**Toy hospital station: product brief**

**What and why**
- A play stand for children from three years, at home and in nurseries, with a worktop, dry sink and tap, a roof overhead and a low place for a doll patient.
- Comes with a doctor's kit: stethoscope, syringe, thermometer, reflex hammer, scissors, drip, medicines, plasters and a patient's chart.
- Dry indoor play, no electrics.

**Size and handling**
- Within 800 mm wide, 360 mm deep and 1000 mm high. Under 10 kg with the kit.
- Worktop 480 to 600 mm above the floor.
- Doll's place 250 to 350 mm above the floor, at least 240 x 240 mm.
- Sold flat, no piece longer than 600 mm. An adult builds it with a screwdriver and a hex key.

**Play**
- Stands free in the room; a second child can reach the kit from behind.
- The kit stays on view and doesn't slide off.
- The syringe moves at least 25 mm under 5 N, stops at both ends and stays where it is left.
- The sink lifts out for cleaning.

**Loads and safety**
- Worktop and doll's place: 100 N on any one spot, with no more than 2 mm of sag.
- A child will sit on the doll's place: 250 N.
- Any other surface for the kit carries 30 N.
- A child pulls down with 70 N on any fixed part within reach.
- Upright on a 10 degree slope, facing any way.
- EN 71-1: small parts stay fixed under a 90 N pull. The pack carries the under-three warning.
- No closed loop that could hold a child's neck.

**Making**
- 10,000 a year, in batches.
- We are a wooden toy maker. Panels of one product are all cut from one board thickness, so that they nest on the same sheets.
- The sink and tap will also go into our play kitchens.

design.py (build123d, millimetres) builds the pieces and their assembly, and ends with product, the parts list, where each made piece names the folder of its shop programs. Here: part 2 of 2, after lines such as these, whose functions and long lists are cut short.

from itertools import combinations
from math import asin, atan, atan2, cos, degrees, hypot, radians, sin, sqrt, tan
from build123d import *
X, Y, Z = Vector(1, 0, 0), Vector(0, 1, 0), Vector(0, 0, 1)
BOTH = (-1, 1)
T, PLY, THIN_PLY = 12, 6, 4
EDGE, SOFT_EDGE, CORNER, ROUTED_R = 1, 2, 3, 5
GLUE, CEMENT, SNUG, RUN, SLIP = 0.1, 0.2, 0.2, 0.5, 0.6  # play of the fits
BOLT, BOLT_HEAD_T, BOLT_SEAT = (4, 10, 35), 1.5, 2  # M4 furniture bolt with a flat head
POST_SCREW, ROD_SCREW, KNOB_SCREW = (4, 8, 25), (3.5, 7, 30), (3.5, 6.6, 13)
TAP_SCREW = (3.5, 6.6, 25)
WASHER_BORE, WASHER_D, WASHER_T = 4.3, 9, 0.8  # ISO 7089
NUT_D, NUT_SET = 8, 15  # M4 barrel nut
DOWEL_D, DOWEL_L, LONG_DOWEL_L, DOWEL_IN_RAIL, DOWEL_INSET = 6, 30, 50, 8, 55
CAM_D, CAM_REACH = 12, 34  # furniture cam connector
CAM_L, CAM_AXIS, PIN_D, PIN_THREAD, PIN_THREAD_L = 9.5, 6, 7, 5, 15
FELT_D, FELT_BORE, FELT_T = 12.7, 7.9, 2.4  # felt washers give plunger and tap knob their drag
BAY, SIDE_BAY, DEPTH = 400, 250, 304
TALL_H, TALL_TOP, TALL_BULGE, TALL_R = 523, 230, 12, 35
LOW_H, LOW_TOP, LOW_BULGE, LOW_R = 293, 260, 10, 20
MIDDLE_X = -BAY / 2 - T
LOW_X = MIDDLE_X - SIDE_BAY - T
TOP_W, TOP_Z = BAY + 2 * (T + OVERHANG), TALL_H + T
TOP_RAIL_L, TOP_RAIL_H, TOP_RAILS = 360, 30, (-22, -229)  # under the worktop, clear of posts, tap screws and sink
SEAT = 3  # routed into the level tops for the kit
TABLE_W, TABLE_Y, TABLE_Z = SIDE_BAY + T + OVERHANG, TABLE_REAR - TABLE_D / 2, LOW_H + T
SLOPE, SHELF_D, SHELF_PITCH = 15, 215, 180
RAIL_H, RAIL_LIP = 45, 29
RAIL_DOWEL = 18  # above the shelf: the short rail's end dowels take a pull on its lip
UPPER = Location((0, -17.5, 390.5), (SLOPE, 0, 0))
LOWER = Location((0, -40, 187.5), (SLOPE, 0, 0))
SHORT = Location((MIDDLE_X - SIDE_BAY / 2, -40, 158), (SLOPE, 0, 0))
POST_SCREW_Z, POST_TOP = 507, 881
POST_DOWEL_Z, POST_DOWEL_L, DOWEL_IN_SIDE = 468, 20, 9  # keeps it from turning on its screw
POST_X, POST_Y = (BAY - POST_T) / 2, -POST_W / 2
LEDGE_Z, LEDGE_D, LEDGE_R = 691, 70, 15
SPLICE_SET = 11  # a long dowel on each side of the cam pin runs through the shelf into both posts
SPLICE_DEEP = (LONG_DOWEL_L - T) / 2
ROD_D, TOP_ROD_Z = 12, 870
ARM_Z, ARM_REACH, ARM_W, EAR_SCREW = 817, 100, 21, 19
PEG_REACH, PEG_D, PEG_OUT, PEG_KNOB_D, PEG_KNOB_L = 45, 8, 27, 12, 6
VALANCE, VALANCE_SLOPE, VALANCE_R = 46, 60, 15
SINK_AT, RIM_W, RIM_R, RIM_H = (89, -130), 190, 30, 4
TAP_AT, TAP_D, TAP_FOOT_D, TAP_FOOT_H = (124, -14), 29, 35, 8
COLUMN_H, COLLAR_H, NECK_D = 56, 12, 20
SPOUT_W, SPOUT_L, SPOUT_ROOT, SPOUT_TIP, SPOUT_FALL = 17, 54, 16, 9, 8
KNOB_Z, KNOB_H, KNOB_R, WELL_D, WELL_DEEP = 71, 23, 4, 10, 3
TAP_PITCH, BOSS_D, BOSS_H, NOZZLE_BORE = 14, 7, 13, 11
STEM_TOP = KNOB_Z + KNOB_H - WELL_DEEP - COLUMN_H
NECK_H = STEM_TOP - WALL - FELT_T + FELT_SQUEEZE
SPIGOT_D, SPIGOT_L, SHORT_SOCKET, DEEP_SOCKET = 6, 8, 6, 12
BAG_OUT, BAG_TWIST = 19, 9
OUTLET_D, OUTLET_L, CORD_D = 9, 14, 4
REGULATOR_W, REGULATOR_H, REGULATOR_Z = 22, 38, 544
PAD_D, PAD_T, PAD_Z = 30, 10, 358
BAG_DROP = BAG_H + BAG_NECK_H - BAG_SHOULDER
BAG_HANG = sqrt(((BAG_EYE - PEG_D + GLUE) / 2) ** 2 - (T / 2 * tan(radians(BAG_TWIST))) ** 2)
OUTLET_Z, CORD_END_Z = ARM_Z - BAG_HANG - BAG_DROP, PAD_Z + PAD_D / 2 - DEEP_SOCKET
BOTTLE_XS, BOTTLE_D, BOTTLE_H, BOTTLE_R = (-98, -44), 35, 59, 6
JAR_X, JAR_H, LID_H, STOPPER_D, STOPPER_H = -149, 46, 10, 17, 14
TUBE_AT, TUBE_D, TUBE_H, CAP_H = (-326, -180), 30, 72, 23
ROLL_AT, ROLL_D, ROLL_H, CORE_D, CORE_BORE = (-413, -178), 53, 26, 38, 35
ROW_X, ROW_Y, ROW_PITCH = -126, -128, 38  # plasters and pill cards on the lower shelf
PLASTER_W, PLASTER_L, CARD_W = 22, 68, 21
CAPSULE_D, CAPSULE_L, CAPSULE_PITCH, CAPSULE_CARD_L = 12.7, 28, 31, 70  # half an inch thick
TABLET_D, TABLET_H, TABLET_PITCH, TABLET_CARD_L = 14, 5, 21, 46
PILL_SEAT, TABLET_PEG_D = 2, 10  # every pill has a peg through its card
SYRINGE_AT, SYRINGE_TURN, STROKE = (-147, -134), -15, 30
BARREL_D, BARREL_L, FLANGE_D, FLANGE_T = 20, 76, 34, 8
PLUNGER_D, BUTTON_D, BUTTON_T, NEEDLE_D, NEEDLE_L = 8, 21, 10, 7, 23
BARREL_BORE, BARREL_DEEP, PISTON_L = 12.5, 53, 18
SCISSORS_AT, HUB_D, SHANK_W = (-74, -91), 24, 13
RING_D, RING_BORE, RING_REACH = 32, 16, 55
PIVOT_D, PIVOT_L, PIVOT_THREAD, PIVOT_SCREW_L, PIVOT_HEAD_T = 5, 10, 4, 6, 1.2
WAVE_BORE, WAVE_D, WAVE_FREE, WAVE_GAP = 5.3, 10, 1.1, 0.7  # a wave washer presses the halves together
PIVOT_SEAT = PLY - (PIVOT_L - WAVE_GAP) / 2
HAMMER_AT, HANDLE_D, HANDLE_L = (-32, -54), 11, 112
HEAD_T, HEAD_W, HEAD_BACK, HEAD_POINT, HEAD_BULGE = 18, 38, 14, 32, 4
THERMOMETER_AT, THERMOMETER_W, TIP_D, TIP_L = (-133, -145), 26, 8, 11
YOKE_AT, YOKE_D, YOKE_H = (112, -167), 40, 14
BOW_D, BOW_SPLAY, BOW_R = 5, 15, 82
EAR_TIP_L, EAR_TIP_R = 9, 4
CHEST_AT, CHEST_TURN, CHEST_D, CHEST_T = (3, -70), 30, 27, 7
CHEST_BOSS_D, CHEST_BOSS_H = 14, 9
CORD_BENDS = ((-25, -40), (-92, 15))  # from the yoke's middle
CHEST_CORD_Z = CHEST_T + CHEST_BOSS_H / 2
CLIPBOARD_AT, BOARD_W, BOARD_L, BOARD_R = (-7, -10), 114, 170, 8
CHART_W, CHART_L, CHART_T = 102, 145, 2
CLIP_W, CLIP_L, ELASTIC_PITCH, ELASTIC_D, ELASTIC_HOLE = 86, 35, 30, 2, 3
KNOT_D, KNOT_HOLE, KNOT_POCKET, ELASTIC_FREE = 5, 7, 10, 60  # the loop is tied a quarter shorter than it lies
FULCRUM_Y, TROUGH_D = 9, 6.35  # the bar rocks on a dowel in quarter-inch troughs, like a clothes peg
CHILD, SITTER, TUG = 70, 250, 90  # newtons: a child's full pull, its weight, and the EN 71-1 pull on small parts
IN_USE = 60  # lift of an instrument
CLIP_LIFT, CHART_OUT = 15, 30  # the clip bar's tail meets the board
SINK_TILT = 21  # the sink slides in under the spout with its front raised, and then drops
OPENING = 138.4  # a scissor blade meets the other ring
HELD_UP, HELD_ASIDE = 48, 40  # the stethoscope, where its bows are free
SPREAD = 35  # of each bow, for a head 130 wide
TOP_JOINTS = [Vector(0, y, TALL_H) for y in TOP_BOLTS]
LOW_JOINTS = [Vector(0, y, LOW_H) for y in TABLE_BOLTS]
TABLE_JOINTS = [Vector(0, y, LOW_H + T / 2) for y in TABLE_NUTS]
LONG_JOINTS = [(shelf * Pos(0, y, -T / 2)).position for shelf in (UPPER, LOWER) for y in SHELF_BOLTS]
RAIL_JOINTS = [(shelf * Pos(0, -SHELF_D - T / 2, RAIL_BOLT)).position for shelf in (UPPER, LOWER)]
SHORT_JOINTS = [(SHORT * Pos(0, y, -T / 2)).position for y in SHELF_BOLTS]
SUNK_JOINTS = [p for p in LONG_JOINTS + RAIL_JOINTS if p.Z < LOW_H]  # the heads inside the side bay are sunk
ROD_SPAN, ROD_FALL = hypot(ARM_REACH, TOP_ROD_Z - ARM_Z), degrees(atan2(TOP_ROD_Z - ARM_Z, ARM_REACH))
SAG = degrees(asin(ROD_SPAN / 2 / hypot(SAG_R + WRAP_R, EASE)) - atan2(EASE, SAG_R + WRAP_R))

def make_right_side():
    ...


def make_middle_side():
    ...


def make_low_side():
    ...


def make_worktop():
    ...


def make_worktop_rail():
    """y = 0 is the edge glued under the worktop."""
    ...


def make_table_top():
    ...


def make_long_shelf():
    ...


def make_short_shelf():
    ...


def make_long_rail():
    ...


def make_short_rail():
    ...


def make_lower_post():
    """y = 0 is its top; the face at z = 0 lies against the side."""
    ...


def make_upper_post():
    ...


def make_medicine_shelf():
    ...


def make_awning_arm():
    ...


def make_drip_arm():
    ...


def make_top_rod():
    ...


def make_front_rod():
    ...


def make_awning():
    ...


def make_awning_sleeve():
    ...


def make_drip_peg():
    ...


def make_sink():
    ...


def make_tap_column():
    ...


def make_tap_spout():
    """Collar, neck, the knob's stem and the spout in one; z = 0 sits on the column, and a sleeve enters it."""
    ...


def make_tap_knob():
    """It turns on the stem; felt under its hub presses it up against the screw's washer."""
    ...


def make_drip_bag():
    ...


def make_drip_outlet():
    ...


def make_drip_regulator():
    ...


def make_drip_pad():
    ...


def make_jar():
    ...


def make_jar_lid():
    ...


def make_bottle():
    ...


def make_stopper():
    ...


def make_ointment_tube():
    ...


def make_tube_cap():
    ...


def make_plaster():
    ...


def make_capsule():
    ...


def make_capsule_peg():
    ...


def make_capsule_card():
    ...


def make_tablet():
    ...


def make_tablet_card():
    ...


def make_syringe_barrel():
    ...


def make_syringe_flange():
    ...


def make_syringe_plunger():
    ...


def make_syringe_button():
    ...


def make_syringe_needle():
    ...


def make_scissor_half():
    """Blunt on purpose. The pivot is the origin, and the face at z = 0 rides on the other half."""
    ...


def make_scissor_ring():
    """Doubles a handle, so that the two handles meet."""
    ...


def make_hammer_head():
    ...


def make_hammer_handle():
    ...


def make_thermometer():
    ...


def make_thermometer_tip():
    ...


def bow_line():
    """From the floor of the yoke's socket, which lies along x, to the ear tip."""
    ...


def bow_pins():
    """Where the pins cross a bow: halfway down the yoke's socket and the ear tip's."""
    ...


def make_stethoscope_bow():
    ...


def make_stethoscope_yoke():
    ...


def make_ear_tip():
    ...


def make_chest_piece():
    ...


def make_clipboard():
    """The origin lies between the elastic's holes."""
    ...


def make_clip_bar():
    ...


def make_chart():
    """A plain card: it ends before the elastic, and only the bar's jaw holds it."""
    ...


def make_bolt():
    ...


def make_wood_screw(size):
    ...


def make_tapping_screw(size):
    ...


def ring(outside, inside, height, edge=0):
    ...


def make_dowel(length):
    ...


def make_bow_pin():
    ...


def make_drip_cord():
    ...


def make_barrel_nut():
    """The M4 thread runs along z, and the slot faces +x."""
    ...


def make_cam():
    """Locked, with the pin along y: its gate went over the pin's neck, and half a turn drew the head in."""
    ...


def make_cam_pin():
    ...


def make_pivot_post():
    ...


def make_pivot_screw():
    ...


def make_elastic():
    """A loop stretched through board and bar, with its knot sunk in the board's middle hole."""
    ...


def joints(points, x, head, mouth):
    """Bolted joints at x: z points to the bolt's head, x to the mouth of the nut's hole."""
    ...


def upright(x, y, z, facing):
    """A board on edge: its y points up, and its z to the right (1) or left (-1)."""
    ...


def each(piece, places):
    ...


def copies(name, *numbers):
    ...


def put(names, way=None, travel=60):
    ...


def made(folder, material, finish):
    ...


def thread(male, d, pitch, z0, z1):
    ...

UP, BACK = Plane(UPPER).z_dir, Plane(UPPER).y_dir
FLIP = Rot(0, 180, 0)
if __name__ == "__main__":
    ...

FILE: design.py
    bolted = {
        "shelves left": joints(LONG_JOINTS, -BAY / 2, -X, -UP),
        "shelves right": joints(LONG_JOINTS, BAY / 2, X, -UP),
        "rails left": joints(RAIL_JOINTS, -BAY / 2, -X, BACK),
        "rails right": joints(RAIL_JOINTS, BAY / 2, X, BACK),
        "worktop left": joints(TOP_JOINTS, -(BAY + T) / 2, Z, X),
        "worktop right": joints(TOP_JOINTS, (BAY + T) / 2, Z, -X),
        "short left": joints(SHORT_JOINTS, LOW_X + T, -X, UP),
        "short right": joints(SHORT_JOINTS, MIDDLE_X, X, UP),
        "table left": joints(LOW_JOINTS, LOW_X + T / 2, Z, X),
        "table right": joints(TABLE_JOINTS, MIDDLE_X, X, Z),
    }
    seats = [(name, seat) for name, group in bolted.items() for seat in group]
    sunk = [p - X * BAY / 2 for p in SUNK_JOINTS]
    rail_at = Pos(0, -SHELF_D) * Rot(90, 0, 0)
    dowels = [at * rail_at * Pos(s * (width / 2 - DOWEL_INSET), -T / 2, DOWEL_IN_RAIL - DOWEL_L)
              for at, width in ((UPPER, BAY), (LOWER, BAY), (SHORT, SIDE_BAY)) for s in BOTH]
    dowels += [SHORT * rail_at * Pos(s * (SIDE_BAY / 2 + DOWEL_IN_SIDE), RAIL_DOWEL, T / 2) * Rot(0, -s * 90, 0) for s in BOTH]
    splices = [Pos(s * POST_X, POST_Y + k * SPLICE_SET, LEDGE_Z - SPLICE_DEEP) for s in BOTH for k in BOTH]
    cams = [upright(s * (POST_X - CAM_AXIS), POST_Y, LEDGE_Z + T - CAM_REACH, -s) for s in BOTH]
    arms = [Plane((s * BAY / 2, POST_Y, ARM_Z), x_dir=-Y, z_dir=X * s).location for s in BOTH]
    tap = Pos(*TAP_AT, TOP_Z)
    tap_seats = [tap * Pos(s * TAP_PITCH / 2, 0, -T) * FLIP for s in BOTH]
    stem_end = tap * Pos(0, 0, COLUMN_H + STEM_TOP)

    # The bag hangs a little twisted, so both rims of its eye bear on the peg
    drip = Vector(MIDDLE_X - BAG_OUT, POST_Y - PEG_REACH)
    bag, regulator, pad = [Pos(drip + Z * z) * Rot(0, 0, twist) * upright(T / 2, 0, 0, -1)
                           for z, twist in ((ARM_Z - BAG_HANG, BAG_TWIST), (REGULATOR_Z, BAG_TWIST), (PAD_Z, 0))]
    slide = [PAD_Z + (PAD_D + REGULATOR_H) / 2 - REGULATOR_Z, OUTLET_Z - OUTLET_L - REGULATOR_H / 2 - REGULATOR_Z]

    # The syringe lies on its flange and the barrel's end; the origin is the mouth of the barrel
    lean = atan((FLANGE_D - BARREL_D + GLUE) / 2 / (BARREL_L - FLANGE_T / 2))
    lift = (FLANGE_D / 2 - EDGE) * cos(lean) + (FLANGE_T / 2 - EDGE) * sin(lean) + EDGE
    syringe = Pos(*SYRINGE_AT, TOP_Z - SEAT + lift) * Rot(0, 0, SYRINGE_TURN) * Rot(0, 90 + degrees(lean), 0)
    needle_way = Plane(syringe).z_dir

    # The hammer tips over its head's front flank until the handle's end lies on the shelf
    flank = Vector(HEAD_POINT + HEAD_BACK, HEAD_W / 2).normalized()
    heel = Plane(X * HEAD_POINT, x_dir=flank, z_dir=Z).location * Pos(0, EDGE, EDGE)
    reach = -(heel.inverse() * Pos(0, EDGE - HANDLE_L)).position.Y
    hammer = UPPER * Pos(HAMMER_AT) * heel * Rot(degrees(atan((HEAD_T - HANDLE_D + GLUE) / 2 / reach)), 0, 0) * heel.inverse()

    stoppers = [Pos(x, POST_Y, LEDGE_Z + T - SEAT + BOTTLE_H) for x in BOTTLE_XS]
    tube = Pos(*TUBE_AT, TABLE_Z - SEAT + CAP_H)
    felts = [syringe * Pos(0, 0, PISTON_L), tap * Pos(0, 0, COLUMN_H + NECK_H)]
    scissors = UPPER * Pos(*SCISSORS_AT, PLY)
    post_end = scissors * Pos(0, 0, PLY - PIVOT_SEAT + WAVE_GAP)
    thermometer = UPPER * Pos(THERMOMETER_AT)
    yoke = UPPER * Pos(YOKE_AT)
    bows = [yoke * Pos(0, 0, YOKE_H / 2) * Rot(0, angle, 0) * Rot(0, 0, BOW_SPLAY) for angle in (0, 180)]
    held_out = round(hypot(HELD_UP, HELD_ASIDE))
    ear = Plane(bow_line() @ 1, x_dir=Z, z_dir=-(bow_line() % 1)).location * Pos(0, 0, SHORT_SOCKET - EAR_TIP_L)
    ears = [at * ear * Rot(0, 0, s * 90) for at, s in zip(bows, BOTH)]
    chest = UPPER * Pos(CHEST_AT) * Rot(0, 0, CHEST_TURN)
    lengths = 4 * [PLASTER_L] + 2 * [CAPSULE_CARD_L] + 2 * [TABLET_CARD_L]
    row = [LOWER * Pos(ROW_X + n * ROW_PITCH, ROW_Y + length / 2) for n, length in enumerate(lengths)]
    capsules = [Pos(0, s * CAPSULE_PITCH / 2, THIN_PLY - PILL_SEAT + CAPSULE_D / 2) * Rot(90, 0, 0) for s in BOTH]
    tablets = [Pos(0, s * TABLET_PITCH / 2, THIN_PLY) for s in BOTH]
    clipboard = SHORT * Pos(CLIPBOARD_AT) * Pos(0, -CLIP_L / 2)
    fulcrum = clipboard * Pos(-LONG_DOWEL_L / 2, FULCRUM_Y, PLY + CHART_T / 2) * Rot(0, 90, 0)

    assembly = Compound(children=[
        upright(MIDDLE_X, 0, 0, 1) * make_middle_side(),  # Middle side-1
        upright(BAY / 2, 0, 0, 1) * make_right_side(),  # Right side-1
        upright(LOW_X, 0, 0, 1) * make_low_side(),  # Low side-1
        Pos(0, 0, TALL_H) * make_worktop(),  # Worktop-1
        *each(make_worktop_rail(), [Pos(0, y, TALL_H) * Rot(90, 0, 0) for y in TOP_RAILS]),  # Worktop rail
        Pos(MIDDLE_X, 0, LOW_H) * make_table_top(),  # Table top-1
        *each(make_long_shelf(), [at * Pos(0, 0, -T) for at in (UPPER, LOWER)]),  # Long shelf
        SHORT * Pos(0, 0, -T) * make_short_shelf(),  # Short shelf-1
        *each(make_long_rail(), [UPPER * rail_at, LOWER * rail_at]),  # Long rail
        SHORT * rail_at * make_short_rail(),  # Short rail-1
        *each(make_lower_post(), [upright(s * BAY / 2, POST_Y, LEDGE_Z, -s) for s in BOTH]),  # Lower post
        *each(make_upper_post(), [upright(s * BAY / 2, POST_Y, LEDGE_Z + T, -s) for s in BOTH]),  # Upper post
        Pos(0, POST_Y, LEDGE_Z) * make_medicine_shelf(),  # Medicine shelf-1
        arms[0] * make_drip_arm(),  # Drip arm-1
        arms[1] * make_awning_arm(),  # Awning arm-1
        upright(0, POST_Y, TOP_ROD_Z, 1) * make_top_rod(),  # Top rod-1
        upright(0, POST_Y - ARM_REACH, ARM_Z, 1) * make_front_rod(),  # Front rod-1

        upright(0, POST_Y, TOP_ROD_Z, 1) * Rot(0, 0, 180 + ROD_FALL + SAG) * make_awning(),  # Awning-1
        upright(0, POST_Y - ARM_REACH, ARM_Z, 1) * Rot(0, 0, 180 + VALANCE_SLOPE) * make_awning_sleeve(),  # Awning sleeve-1
        arms[0] * Pos(PEG_REACH, 0, T + PEG_OUT) * make_drip_peg(),  # Drip peg-1
        Pos(*SINK_AT, TOP_Z) * make_sink(),  # Sink-1
        tap * make_tap_column(),  # Tap column-1
        tap * Pos(0, 0, COLUMN_H) * make_tap_spout(),  # Tap spout-1
        tap * Pos(0, 0, KNOB_Z) * make_tap_knob(),  # Tap knob-1
        bag * make_drip_bag(),  # Drip bag-1
        bag * Pos(0, -BAG_DROP, T / 2) * Rot(90, 0, 0) * make_drip_outlet(),  # Drip outlet-1
        Pos(drip + Z * CORD_END_Z) * make_drip_cord(),  # Drip cord-1
        regulator * make_drip_regulator(),  # Drip regulator-1
        pad * Pos(0, 0, (T - PAD_T) / 2) * make_drip_pad(),  # Drip pad-1
        Pos(JAR_X, POST_Y, LEDGE_Z + T - SEAT) * make_jar(),  # Jar-1
        Pos(JAR_X, POST_Y, LEDGE_Z + T - SEAT + JAR_H) * make_jar_lid(),  # Jar lid-1
        *each(make_bottle(), [Pos(x, POST_Y, LEDGE_Z + T - SEAT) for x in BOTTLE_XS]),  # Bottle
        stoppers[0] * make_stopper(),  # Teal stopper-1
        stoppers[1] * make_stopper(),  # Red stopper-1
        Pos(*TUBE_AT, TABLE_Z - SEAT) * make_tube_cap(),  # Tube cap-1

        tube * make_ointment_tube(),  # Ointment tube-1
        Pos(*ROLL_AT, TABLE_Z - SEAT) * ring(ROLL_D, CORE_D, ROLL_H, SOFT_EDGE),  # Bandage-1
        Pos(*ROLL_AT, TABLE_Z - SEAT) * ring(CORE_D, CORE_BORE, ROLL_H),  # Bandage core-1
        *each(make_plaster(), row[:4]),  # Plaster
        *each(make_capsule_card(), row[4:6]),  # Capsule card
        *each(make_capsule_peg(), [card * Pos(0, s * CAPSULE_PITCH / 2) for card in row[4:6] for s in BOTH]),  # Capsule peg
        *each(make_capsule(), [row[4] * at for at in capsules]),  # Yellow capsule
        *each(make_capsule(), [row[5] * at for at in capsules]),  # Teal capsule
        *each(make_tablet_card(), row[6:]),  # Tablet card
        *each(make_tablet(), [card * at for card in row[6:] for at in tablets]),  # Tablet
        syringe * make_syringe_barrel(),  # Syringe barrel-1
        syringe * Pos(0, 0, -FLANGE_T / 2) * make_syringe_flange(),  # Syringe flange-1
        syringe * make_syringe_plunger(),  # Syringe plunger-1
        syringe * Pos(0, 0, -FLANGE_T / 2 - STROKE - BUTTON_T) * make_syringe_button(),  # Syringe button-1
        syringe * Pos(0, 0, BARREL_L - DEEP_SOCKET) * make_syringe_needle(),  # Syringe needle-1
        *each(make_scissor_half(), [scissors * FLIP, scissors]),  # Scissor half
        *each(make_scissor_ring(), [at * Pos(-RING_D / 2, -RING_REACH, -PLY) for at in (scissors * FLIP, scissors)]),  # Scissor ring
        scissors * FLIP * Pos(0, 0, PLY - PIVOT_SEAT) * make_pivot_post(),  # Pivot post-1
        post_end * FLIP * ring(WAVE_D, WAVE_BORE, WAVE_GAP),  # Wave washer-1
        post_end * make_pivot_screw(),  # Pivot screw-1
        hammer * make_hammer_head(),  # Hammer head-1
        hammer * Pos(0, 0, HEAD_T / 2) * Rot(90, 0, 0) * make_hammer_handle(),  # Hammer handle-1
        thermometer * make_thermometer(),  # Thermometer-1
        thermometer * Pos(0, 0, T / 2) * Rot(90, 0, 0) * make_thermometer_tip(),  # Thermometer tip-1
        yoke * make_stethoscope_yoke(),  # Stethoscope yoke-1
        *each(make_stethoscope_bow(), bows),  # Stethoscope bow
        *each(make_ear_tip(), ears),  # Ear tip
        *each(make_bow_pin(), [at * Pos(pin) for at in bows for pin in bow_pins()]),  # Bow pin
        chest * make_chest_piece(),  # Chest piece-1
        clipboard * make_clipboard(),  # Clipboard-1
        clipboard * Pos(0, -ELASTIC_D - CHART_L / 2, PLY) * make_chart(),  # Chart-1
        clipboard * Pos(0, 0, PLY + CHART_T) * make_clip_bar(),  # Clip bar-1
        clipboard * make_elastic(),  # Elastic-1
        *each(make_bolt(), [seat.offset(T - BOLT_SEAT * (seat.origin in sunk)).location for _, seat in seats]),  # Bolt
        *each(make_barrel_nut(), [seat.offset(-NUT_SET).location for _, seat in seats]),  # Barrel nut
        *each(make_dowel(DOWEL_L), dowels),  # Dowel
        *each(make_dowel(POST_DOWEL_L), [upright(s * (BAY / 2 + DOWEL_IN_SIDE), POST_Y, POST_DOWEL_Z, -s) for s in BOTH]),  # Post dowel
        *each(make_dowel(LONG_DOWEL_L), [*splices, fulcrum]),  # Long dowel
        *each(make_cam(), cams),  # Cam
        *each(make_cam_pin(), [Pos(s * POST_X, POST_Y, LEDGE_Z + T) for s in BOTH]),  # Cam pin
        *each(make_wood_screw(POST_SCREW), [upright(s * (BAY / 2 + T), POST_Y, POST_SCREW_Z, s) for s in BOTH]),  # Post screw
        *each(make_wood_screw(POST_SCREW), [at * Pos(0, s * EAR_SCREW, T) for at in arms for s in BOTH]),  # Post screw
        *each(make_wood_screw(ROD_SCREW), [at * Pos(ARM_REACH, 0, T) for at in arms]),  # Rod screw
        *each(make_wood_screw(ROD_SCREW), [upright(s * BAY / 2, POST_Y, TOP_ROD_Z, s) for s in BOTH]),  # Rod screw
        *each(ring(FELT_D, FELT_BORE, FELT_T), felts),  # Felt washer
        *each(ring(WASHER_D, WASHER_BORE, WASHER_T), [*tap_seats, stem_end]),  # Washer
        *each(make_tapping_screw(TAP_SCREW), [at * Pos(0, 0, WASHER_T) for at in tap_seats]),  # Tap screw
        stem_end * Pos(0, 0, WASHER_T) * make_tapping_screw(KNOB_SCREW),  # Knob screw-1
    ])

    def at_joints(piece, *groups):
        return [f"{piece}-{n}" for n, (name, _) in enumerate(seats, 1) if name in groups]

    def lay(*names):
        """Over the rail and down onto a sloping shelf."""
        return {"put": list(names), "path": [UP * 35, -Y * DEPTH]}

    def cord(body, place, point, way):
        return [body, (place * Pos(point)).position, (place * Pos(way)).position - place.position]

    WHITE, RED, YELLOW, TEAL, GREY = (f"{c} paint" for c in ("#f4f1ea", "#d8181c", "#eeae1c", "#8cc4bd", "#bdb6aa"))
    TAP_GREY, CLOTH = "#bfb8a8 plastic", "#ec4a44 fabric"
    CONNECTOR, ROLL = "cam connector 12 x 9.5 with pin 7 x 34", "cohesive bandage roll 25 mm"
    BINDING = "binding screw M4 with locking patch, post 5 x 10"
    STOPPERS = ("Teal stopper-1", "Red stopper-1")

    # What the child picks up: body, its copies, where it lies and how it lifts
    kit = [
        ("syringe", ["Syringe barrel-1", "Syringe flange-1", "Syringe needle-1"], syringe, Z * IN_USE),
        ("scissors", ["Scissor half-1", "Scissor ring-1", "Pivot post-1", "Wave washer-1", "Pivot screw-1"], scissors, UP * IN_USE),
        ("hammer", ["Hammer head-1", "Hammer handle-1"], hammer, UP * RAIL_LIP),
        ("thermometer", ["Thermometer-1", "Thermometer tip-1"], thermometer, UP * RAIL_LIP),
        ("stethoscope", ["Stethoscope yoke-1", *copies("Stethoscope bow", 1, 2), *copies("Ear tip", 1, 2),
                         *copies("Bow pin", 1, 2, 3, 4)], yoke, UP * HELD_UP - X * HELD_ASIDE),
        ("chest piece", ["Chest piece-1"], chest, UP * RAIL_LIP),
        ("clipboard", ["Clipboard-1", "Long dowel-5", "Elastic-1"], clipboard, UP * RAIL_LIP),
        ("ointment", ["Tube cap-1", "Ointment tube-1"], tube, Z * IN_USE),
        *[(f"bottle {n}", [f"Bottle-{n}", STOPPERS[n - 1]], at, (Z + Y * 0.4) * (IN_USE / 2))  # out of its seat and behind the top rod
          for n, at in enumerate(stoppers, 1)],
        *[(f"plaster {n}", [f"Plaster-{n}"], at, UP * RAIL_LIP) for n, at in enumerate(row[:4], 1)],
        ("yellow capsules", ["Capsule card-1", *copies("Capsule peg", 1, 2), *copies("Yellow capsule", 1, 2)], row[4], UP * RAIL_LIP),
        ("teal capsules", ["Capsule card-2", *copies("Capsule peg", 3, 4), *copies("Teal capsule", 1, 2)], row[5], UP * RAIL_LIP),
        ("left tablets", ["Tablet card-1", *copies("Tablet", 1, 2)], row[6], UP * RAIL_LIP),
        ("right tablets", ["Tablet card-2", *copies("Tablet", 3, 4)], row[7], UP * RAIL_LIP),
    ]
    lifted = {"take syringe": IN_USE, "take scissors": IN_USE, "take ointment": IN_USE,
              "take stethoscope": held_out, "take chest piece": RAIL_LIP}
    worked = {"inject": STROKE, "snip": 45, "regulate": -90, "spread bow 1": SPREAD, "spread bow 2": SPREAD,
              "lift clip": CLIP_LIFT, "pull chart": CHART_OUT}

    product = {
        "name": "Toy hospital station",
        "yearly": 10000,
        "pieces": {  # "maple" MDF is bought paper-faced, and its edges are painted to match; the plywood is birch
            "Middle side": made("middle_side", "MDF", "maple"),
            "Right side": made("right_side", "MDF", "maple"),
            "Low side": made("low_side", "MDF", "maple"),
            "Worktop": made("worktop", "MDF", WHITE),
            "Worktop rail": made("worktop_rail", "MDF", WHITE),
            "Table top": made("table_top", "MDF", WHITE),
            "Long shelf": made("long_shelf", "MDF", "maple"),
            "Short shelf": made("short_shelf", "MDF", "maple"),
            "Long rail": made("long_rail", "MDF", WHITE),
            "Short rail": made("short_rail", "MDF", WHITE),
            "Lower post": made("lower_post", "plywood", "maple"),
            "Upper post": made("upper_post", "plywood", "maple"),
            "Medicine shelf": made("medicine_shelf", "MDF", WHITE),
            "Awning arm": made("awning_arm", "plywood", WHITE),
            "Drip arm": made("drip_arm", "plywood", WHITE),
            "Top rod": made("top_rod", "beech", "beech"),
            "Front rod": made("front_rod", "beech", "beech"),
            "Awning": made("awning", "fabric", CLOTH),
            "Awning sleeve": made("awning_sleeve", "fabric", CLOTH),
            "Drip peg": made("drip_peg", "beech", "beech"),
            "Sink": made("sink", "PP", "#969490 plastic"),
            "Tap column": made("tap_column", "ABS", TAP_GREY),
            "Tap spout": made("tap_spout", "ABS", TAP_GREY),
            "Tap knob": made("tap_knob", "ABS", TAP_GREY),
            "Drip bag": made("drip_bag", "plywood", "maple"),
            "Drip outlet": made("drip_outlet", "beech", "beech"),
            "Drip regulator": made("drip_regulator", "beech", WHITE),
            "Drip pad": made("drip_pad", "beech", WHITE),
            "Jar": made("jar", "beech", WHITE),
            "Jar lid": made("jar_lid", "beech", TEAL),
            "Bottle": made("bottle", "beech", WHITE),
            "Teal stopper": made("stopper", "beech", TEAL),
            "Red stopper": made("stopper", "beech", RED),
            "Tube cap": made("tube_cap", "beech", YELLOW),
            "Ointment tube": made("ointment_tube", "beech", WHITE),
            "Plaster": made("plaster", "plywood", WHITE),
            "Capsule card": made("capsule_card", "plywood", GREY),
            "Capsule peg": made("capsule_peg", "beech", "beech"),
            "Yellow capsule": made("capsule", "beech", YELLOW),
            "Teal capsule": made("capsule", "beech", TEAL),
            "Tablet card": made("tablet_card", "plywood", GREY),
            "Tablet": made("tablet", "beech", WHITE),
            "Syringe barrel": made("syringe_barrel", "beech", WHITE),
            "Syringe flange": made("syringe_flange", "beech", RED),
            "Syringe plunger": made("syringe_plunger", "beech", "beech"),
            "Syringe button": made("syringe_button", "beech", RED),
            "Syringe needle": made("syringe_needle", "beech", "beech"),
            "Scissor half": made("scissor_half", "plywood", "maple"),
            "Scissor ring": made("scissor_ring", "plywood", TEAL),
            "Hammer head": made("hammer_head", "beech", YELLOW),
            "Hammer handle": made("hammer_handle", "beech", "beech"),
            "Thermometer": made("thermometer", "beech", WHITE),
            "Thermometer tip": made("thermometer_tip", "beech", RED),
            "Stethoscope yoke": made("stethoscope_yoke", "beech", WHITE),
            "Stethoscope bow": made("stethoscope_bow", "PA6", "white plastic"),
            "Ear tip": made("ear_tip", "beech", YELLOW),
            "Chest piece": made("chest_piece", "beech", "beech"),
            "Clipboard": made("clipboard", "plywood", WHITE),
            "Chart": made("chart", "card", "white card"),
            "Clip bar": made("clip_bar", "plywood", GREY),
            "Bandage": {"bought": ROLL, "material": "fabric", "finish": "#e01414 fabric", "grams": 9},
            "Bandage core": {"bought": ROLL, "material": "card", "finish": "white card", "grams": 3},
            "Drip cord": {"bought": "soft braided cotton cord 4 mm, one end tipped", "material": "fabric",
                          "finish": "white fabric", "grams": 3},
            "Elastic": {"bought": f"elastic cord 2 mm, loop {ELASTIC_FREE} long", "material": "rubber", "finish": "white rubber", "grams": 0.3},
            "Pivot post": {"bought": BINDING, "material": "steel", "finish": "nickel",
                           "threads": thread(False, PIVOT_THREAD, 0.7, -PIVOT_L, PIVOT_SCREW_L + 2 - PIVOT_L)},
            "Pivot screw": {"bought": BINDING, "material": "steel", "finish": "nickel",
                            "threads": thread(True, PIVOT_THREAD, 0.7, 0, -PIVOT_SCREW_L)},
            "Wave washer": {"bought": f"single-wave spring washer 5.3 x 10 x 0.25, free height {WAVE_FREE}", "flexible": True,
                            "material": "spring steel", "finish": "nickel", "grams": 0.1},
            "Bow pin": {"bought": "grooved pin ISO 8740 2 x 10", "material": "steel", "finish": "zinc steel"},
            "Bolt": {"bought": "furniture bolt M4 x 35, flat head 10, hex socket 2.5", "material": "steel", "finish": "zinc steel",
                     "threads": thread(True, BOLT[0], 0.7, 0, -BOLT[2])},
            "Barrel nut": {"bought": "barrel nut M4, 8 x 9", "material": "steel", "finish": "zinc steel",
                           "threads": thread(False, BOLT[0], 0.7, NUT_D / 2, -NUT_D / 2)},
            "Dowel": {"bought": "fluted beech dowel 6 x 30", "material": "beech", "finish": "beech"},
            "Post dowel": {"bought": "fluted beech dowel 6 x 20", "material": "beech", "finish": "beech"},
            "Long dowel": {"bought": "fluted beech dowel 6 x 50", "material": "beech", "finish": "beech"},
            "Cam": {"bought": CONNECTOR, "material": "zinc", "finish": "zinc"},
            "Cam pin": {"bought": CONNECTOR, "material": "steel", "finish": "zinc steel",
                        "threads": thread(True, PIN_THREAD, -2, 0, PIN_THREAD_L)},
            "Post screw": {"bought": "WOOD 4x25"},
            "Rod screw": {"bought": "WOOD 3.5x30"},
            "Tap screw": {"bought": "TAPPING 3.5x25"},
            "Knob screw": {"bought": "TAPPING 3.5x13"},
            "Washer": {"bought": "ISO7089 M4"},
            "Felt washer": {"bought": "felt washer SAE F-3, 7.9 x 12.7 x 2.4", "material": "felt", "finish": "white felt", "grams": 0.1},
        },
        "bodies": {
            "stand": ["Middle side-1"],
            "knob": ["Tap knob-1"],
            "regulator": ["Drip regulator-1"],
            "plunger": ["Syringe plunger-1", "Syringe button-1", "Felt washer-1"],
            "upper half": ["Scissor half-2", "Scissor ring-2"],
            "clip": ["Clip bar-1"],
            "chart": ["Chart-1"],
            **{body: pieces for body, pieces, _, _ in kit},
        },
        "joins": [
            *[[f"Dowel-{2 * n + k}", piece, "glue"] for k in (1, 2) for n, pair in enumerate(
                [("Long shelf-1", "Long rail-1"), ("Long shelf-2", "Long rail-2"), ("Short shelf-1", "Short rail-1")]) for piece in pair],
            *[[dowel, "Short rail-1", "glue"] for dowel in copies("Dowel", 7, 8)],
            *[[dowel, f"Lower post-{n}", "glue"] for n in (1, 2) for dowel in copies("Long dowel", 2 * n - 1, 2 * n)],
            *[[f"{a}-1", f"{b}-1", "glue"] for a, b in (
                ("Short rail", "Short shelf"), ("Jar lid", "Jar"), ("Ointment tube", "Tube cap"),
                ("Tap spout", "Tap column"), ("Drip peg", "Drip arm"), ("Drip outlet", "Drip bag"),
                ("Syringe flange", "Syringe barrel"), ("Syringe needle", "Syringe barrel"), ("Syringe button", "Syringe plunger"),
                ("Drip cord", "Drip outlet"), ("Drip cord", "Drip pad"), ("Hammer handle", "Hammer head"),
                ("Thermometer tip", "Thermometer"), ("Felt washer", "Syringe plunger"))],
            *[[a, b, "glue"] for n in (1, 2) for a, b in (
                (f"Scissor ring-{n}", f"Scissor half-{n}"), (STOPPERS[n - 1], f"Bottle-{n}"),
                (f"Tablet-{n}", "Tablet card-1"), (f"Tablet-{n + 2}", "Tablet card-2"),
                *combinations((f"Capsule peg-{n}", f"Yellow capsule-{n}", "Capsule card-1"), 2),
                *combinations((f"Capsule peg-{n + 2}", f"Teal capsule-{n}", "Capsule card-2"), 2))],
            *[[f"Bow pin-{pin}", piece, "press"] for n in (1, 2)
              for pin, socket in ((2 * n - 1, "Stethoscope yoke-1"), (2 * n, f"Ear tip-{n}"))
              for piece in (socket, f"Stethoscope bow-{n}")],
            *[[piece, "Worktop-1", "glue"] for piece in copies("Worktop rail", 1, 2)],
            ["Awning sleeve-1", "Awning-1", "sew"],
            *[["Awning-1", piece, "rests"] for piece in ("Top rod-1", "Front rod-1")],  # captive in sewn sleeves
            ["Elastic-1", "Clipboard-1", "tie"],
            ["Long dowel-5", "Clipboard-1", "glue"],
            ["Drip bag-1", "Drip peg-1", "rests"],
            ["Sink-1", "Worktop-1", "rests"],
            ["Jar-1", "Medicine shelf-1", "rests"],
            ["Bandage-1", "Table top-1", "rests"],
        ],

        "joints": [
            {"name": "tap", "type": "hinge", "on": "stand", "moves": "knob", "at": stem_end.position, "axis": Z,
             "holds_by": ["Felt washer-2", "Tap knob-1"]},
            # The kit lies free, and a hand carries it any way
            *[{"name": f"take {body}", "type": "slide", "on": "stand", "moves": body, "at": at.position, "axis": way.normalized(),
               "range": [0, round(way.length)], "loose": True} for body, _, at, way in kit],
            # Regulator and plunger also turn about their axes
            {"name": "regulate", "type": "slide", "on": "stand", "moves": "regulator", "at": drip + Z * REGULATOR_Z, "axis": Z,
             "range": slide, "holds_by": ["Drip cord-1", "Drip regulator-1"]},
            {"name": "inject", "type": "slide", "on": "syringe", "moves": "plunger", "at": syringe.position, "axis": needle_way,
             "range": [0, STROKE], "holds_by": ["Felt washer-1", "Syringe barrel-1"]},
            {"name": "lift clip", "type": "hinge", "on": "clipboard", "moves": "clip", "at": fulcrum.position, "axis": -X,
             "range": [0, CLIP_LIFT]},
            {"name": "pull chart", "type": "slide", "on": "clipboard", "moves": "chart", "at": clipboard.position, "axis": -BACK,
             "range": [0, CHART_OUT], "loose": True},
            {"name": "snip", "type": "hinge", "on": "scissors", "moves": "upper half", "at": scissors.position, "axis": -UP,
             "range": [0, OPENING], "after": {"take scissors": IN_USE}, "holds_by": ["Wave washer-1", "Scissor half-2"]},
        ],
        "limbs": [  # a bow bends along its whole length
            {"name": f"spread bow {n}", "of": f"Stethoscope bow-{n}", "with": [f"Ear tip-{n}", f"Bow pin-{2 * n}"], "range": [0, SPREAD],
             "box": [[YOKE_D / 2, -BOW_D, -BOW_D], [2 * BOW_R, 2 * BOW_R, BOW_D]], "after": {"take stethoscope": held_out},
             "at": (at * Pos(YOKE_D / 2, -BOW_D / 2)).position, "axis": -Plane(at).z_dir} for n, at in enumerate(bows, 1)],
        "stops": [
            {"joint": "inject", "at": 0, "between": ["Syringe plunger-1", "Syringe flange-1"]},
            {"joint": "inject", "at": STROKE, "between": ["Syringe button-1", "Syringe flange-1"]},
            {"joint": "regulate", "at": slide[0], "between": ["Drip regulator-1", "Drip pad-1"]},
            {"joint": "regulate", "at": slide[1], "between": ["Drip regulator-1", "Drip outlet-1"]},
            {"joint": "lift clip", "at": 0, "between": ["Clip bar-1", "Chart-1"]},
            {"joint": "lift clip", "at": CLIP_LIFT, "between": ["Clip bar-1", "Clipboard-1"]},
            {"joint": "snip", "at": 0, "between": ["Scissor ring-2", "Scissor half-1"]},
            {"joint": "snip", "at": OPENING, "between": ["Scissor half-2", "Scissor ring-1"]},
        ],
        "springs": [{"copy": "Elastic-1", "from": ["clipboard", clipboard.position + UP * PLY / 2],
                     "to": ["clip", clipboard.position + UP * (2 * PLY + CHART_T)]}],
        "cables": [  # the cord is glued into yoke and chest piece
            {"d": CORD_D, "finish": "#e6d8c0 fabric", "through": [
                cord("stethoscope", yoke, (0, DEEP_SOCKET - YOKE_D / 2, YOKE_H / 2), -Y),
                cord("stethoscope", yoke, (0, -YOKE_D / 2, YOKE_H / 2), -Y),
                cord("stethoscope", yoke, (*CORD_BENDS[0], CORD_D / 2), -X),
                cord("stethoscope", yoke, (*CORD_BENDS[1], CORD_D / 2), Y),
                cord("chest piece", chest, (0, -CHEST_D, CHEST_T), Y),
                cord("chest piece", chest, (0, -CHEST_BOSS_D / 2, CHEST_CORD_Z), Y),
                cord("chest piece", chest, (0, 0, CHEST_CORD_Z), Y)]},
        ],
        "order": [
            put("Middle side-1"),
            put(at_joints("Barrel nut", "worktop left"), X),
            *[step for n in (1, 2) for step in (
                {"group": f"shelf {n}", "steps": [
                    put(f"Long rail-{n}"),
                    put(at_joints("Barrel nut", "rails left", "rails right")[n - 1::2] + copies("Dowel", 2 * n - 1, 2 * n), BACK),
                    put(f"Long shelf-{n}", BACK),
                    put([nut for side in ("shelves left", "shelves right") for nut in at_joints("Barrel nut", side)[2 * n - 2:2 * n]], -UP)]},
                put(f"@shelf {n}", X))],
            put(at_joints("Bolt", "shelves left", "rails left"), -X),

            put("Right side-1", X),
            put(at_joints("Bolt", "shelves right", "rails right"), X),
            put(at_joints("Barrel nut", "worktop right"), -X),
            {"group": "short shelf", "steps": [
                put("Short rail-1"), put(copies("Dowel", 5, 6), BACK), put("Dowel-7", -X), put("Dowel-8", X),
                put("Short shelf-1", BACK), put(at_joints("Barrel nut", "short left", "short right"), UP)]},
            put("@short shelf", -X),
            put(at_joints("Bolt", "short right"), X),
            put("Low side-1", -X),
            put(at_joints("Bolt", "short left"), -X),
            put(at_joints("Barrel nut", "table left"), X),
            put("Table top-1", -X),
            put(at_joints("Barrel nut", "table right") + at_joints("Bolt", "table left"), Z),
            put(at_joints("Bolt", "table right"), X),
            {"group": "tap", "steps": [
                put("Tap column-1"),
                *[put(piece, Z) for piece in ("Tap spout-1", "Felt washer-2", "Tap knob-1", "Washer-3", "Knob screw-1")]]},
            {"group": "worktop", "steps": [
                put("Worktop-1"), put(copies("Worktop rail", 1, 2), -Z),
                put("@tap", Z), put(copies("Washer", 1, 2), -Z), put(copies("Tap screw", 1, 2), -Z)]},
            *[step for n, s in enumerate(BOTH, 1) for step in (
                *[put(f"{piece}-{n}", X * -s) for piece in ("Post dowel", "Lower post")], put(f"Post screw-{n}", X * s))],
            put("@worktop", Z, DEPTH),
            put(at_joints("Bolt", "worktop left", "worktop right"), Z),
            put(copies("Long dowel", 1, 2, 3, 4), Z),
            put("Medicine shelf-1", Z),
            {"group": "awning", "steps": [
                put("Awning-1"), put("Awning sleeve-1", -Z), put(["Top rod-1", "Front rod-1"], X, BAY),
                put("Upper post-1", -X), put("Rod screw-3", -X), put("Upper post-2", X), put("Rod screw-4", X),
                put("Drip arm-1", -X), put(["Post screw-3", "Post screw-4", "Rod screw-1", "Drip peg-1"], -X),
                put("Awning arm-1", X), put(["Post screw-5", "Post screw-6", "Rod screw-2"], X),
                put(copies("Cam pin", 1, 2), -Z)]},
            put("@awning", Z),
            *[{**put(f"Cam-{n}", Plane(at).z_dir), "turn": {"at": at.position, "axis": Plane(at).z_dir, "angle": 180}}
              for n, at in enumerate(cams, 1)],
            {**put("Sink-1", -Y.rotate(Axis.X, -SINK_TILT), DEPTH),
             "turn": {"at": tap.position, "axis": -X, "angle": SINK_TILT}},
            {"group": "drip", "steps": [
                put("Drip bag-1"), *[put(f"Drip {piece}-1", -Z, DEPTH) for piece in ("outlet", "cord", "regulator", "pad")]]},
            {"put": ["@drip"], "path": [Z * BAG_HANG, -X * 2 * PEG_OUT]},
            *[step for name, lower, upper in (
                ("jar", "Jar-1", "Jar lid-1"), ("ointment", "Tube cap-1", "Ointment tube-1"),
                *[(f"bottle {n}", f"Bottle-{n}", stopper) for n, stopper in enumerate(STOPPERS, 1)])
              for step in ({"group": name, "steps": [put(lower), put(upper, Z)]}, {"put": [f"@{name}"], "path": [Z * (SEAT + EDGE), -Y * DEPTH]})],
            put(["Bandage-1", "Bandage core-1"], Z),
            {"group": "syringe", "steps": [
                put("Syringe barrel-1"), put("Syringe needle-1", needle_way),
                {"group": "piston", "steps": [put("Syringe plunger-1"), put("Felt washer-1", needle_way)]},
                *[put(piece, -needle_way) for piece in ("@piston", "Syringe flange-1", "Syringe button-1")]]},
            put("@syringe", Z),
            {"group": "scissors", "steps": [
                put("Scissor half-1"), put("Scissor ring-1", UP), put("Pivot post-1", -UP),
                {"group": "upper half", "steps": [put("Scissor half-2"), put("Scissor ring-2", -UP)]},
                put("@upper half", UP), put("Wave washer-1", UP), put("Pivot screw-1", UP)]},
            lay("@scissors"),
            {"group": "hammer", "steps": [put("Hammer head-1"), put("Hammer handle-1", -Plane(hammer).y_dir)]},
            lay("@hammer"),
            {"group": "thermometer", "steps": [put("Thermometer-1"), put("Thermometer tip-1", -BACK)]},
            lay("@thermometer"),
            {"group": "stethoscope", "steps": [
                put("Stethoscope yoke-1"),
                *[step for n, (at, tip) in enumerate(zip(bows, ears), 1) for step in (
                    {"group": f"bow {n}", "steps": [
                        put(f"Stethoscope bow-{n}"), put(f"Ear tip-{n}", -Plane(tip).z_dir, 15), put(f"Bow pin-{2 * n}", -UP)]},
                    put(f"@bow {n}", Plane(at).x_dir), put(f"Bow pin-{2 * n - 1}", -UP))]]},
            lay("@stethoscope"),
            lay("Chest piece-1"),
            lay(*copies("Plaster", 1, 2, 3, 4)),
            *[step for body, (card, *glued), _, _ in kit[-4:] for step in (
                {"group": body, "steps": [put(card), *[put(piece, UP) for piece in glued]]}, lay(f"@{body}"))],
            {"group": "clipboard", "steps": [
                put("Clipboard-1"), put("Long dowel-5", UP), put("Clip bar-1", UP), {"put": ["Elastic-1"], "in_place": "tied"},
                put("Chart-1", -BACK, CHART_L)]},
            lay("@clipboard"),
        ],
        "show": [
            {"move": {"tap": 180, **lifted}, "seconds": 1.5},
            {"move": worked, "seconds": 1.5},
            {"move": dict.fromkeys(worked, 0), "seconds": 1.5},
            {"move": dict.fromkeys(["tap", *lifted], 0), "seconds": 1.5},
        ],
        "carries": [
            {"on": ["Worktop-1"], "newtons": 100},
            {"on": ["Table top-1"], "newtons": SITTER},
            *[{"on": [panel], "newtons": 30} for panel in ("Long shelf-1", "Long shelf-2", "Short shelf-1", "Medicine shelf-1")],
        ],
        "spec": {
            "size": [700, 325, 880],
            "work": [{"drive": "inject", "by": "finger", "out": "inject", "travel": STROKE, "newtons": 5}],
            "loads": [{"on": piece, "newtons": newtons, "way": way, "at": at.position} for piece, newtons, way, at in (
                ("Front rod-1", CHILD, -Z, Pos(0, POST_Y - ARM_REACH, ARM_Z)),
                ("Top rod-1", CHILD, -Z, Pos(0, POST_Y, TOP_ROD_Z)),
                ("Drip peg-1", CHILD, -Z, Pos(drip + Z * ARM_Z)),
                ("Tap spout-1", CHILD, -Z, tap * Pos(0, SPOUT_W / 2 - SPOUT_L, COLUMN_H - SPOUT_FALL)),
                ("Short rail-1", CHILD, -BACK, SHORT * rail_at * Pos(0, RAIL_LIP)),
                ("Tablet-1", TUG, UP, row[6] * tablets[0]),
                ("Red stopper-1", TUG, Z, stoppers[1]))],
        },
    }
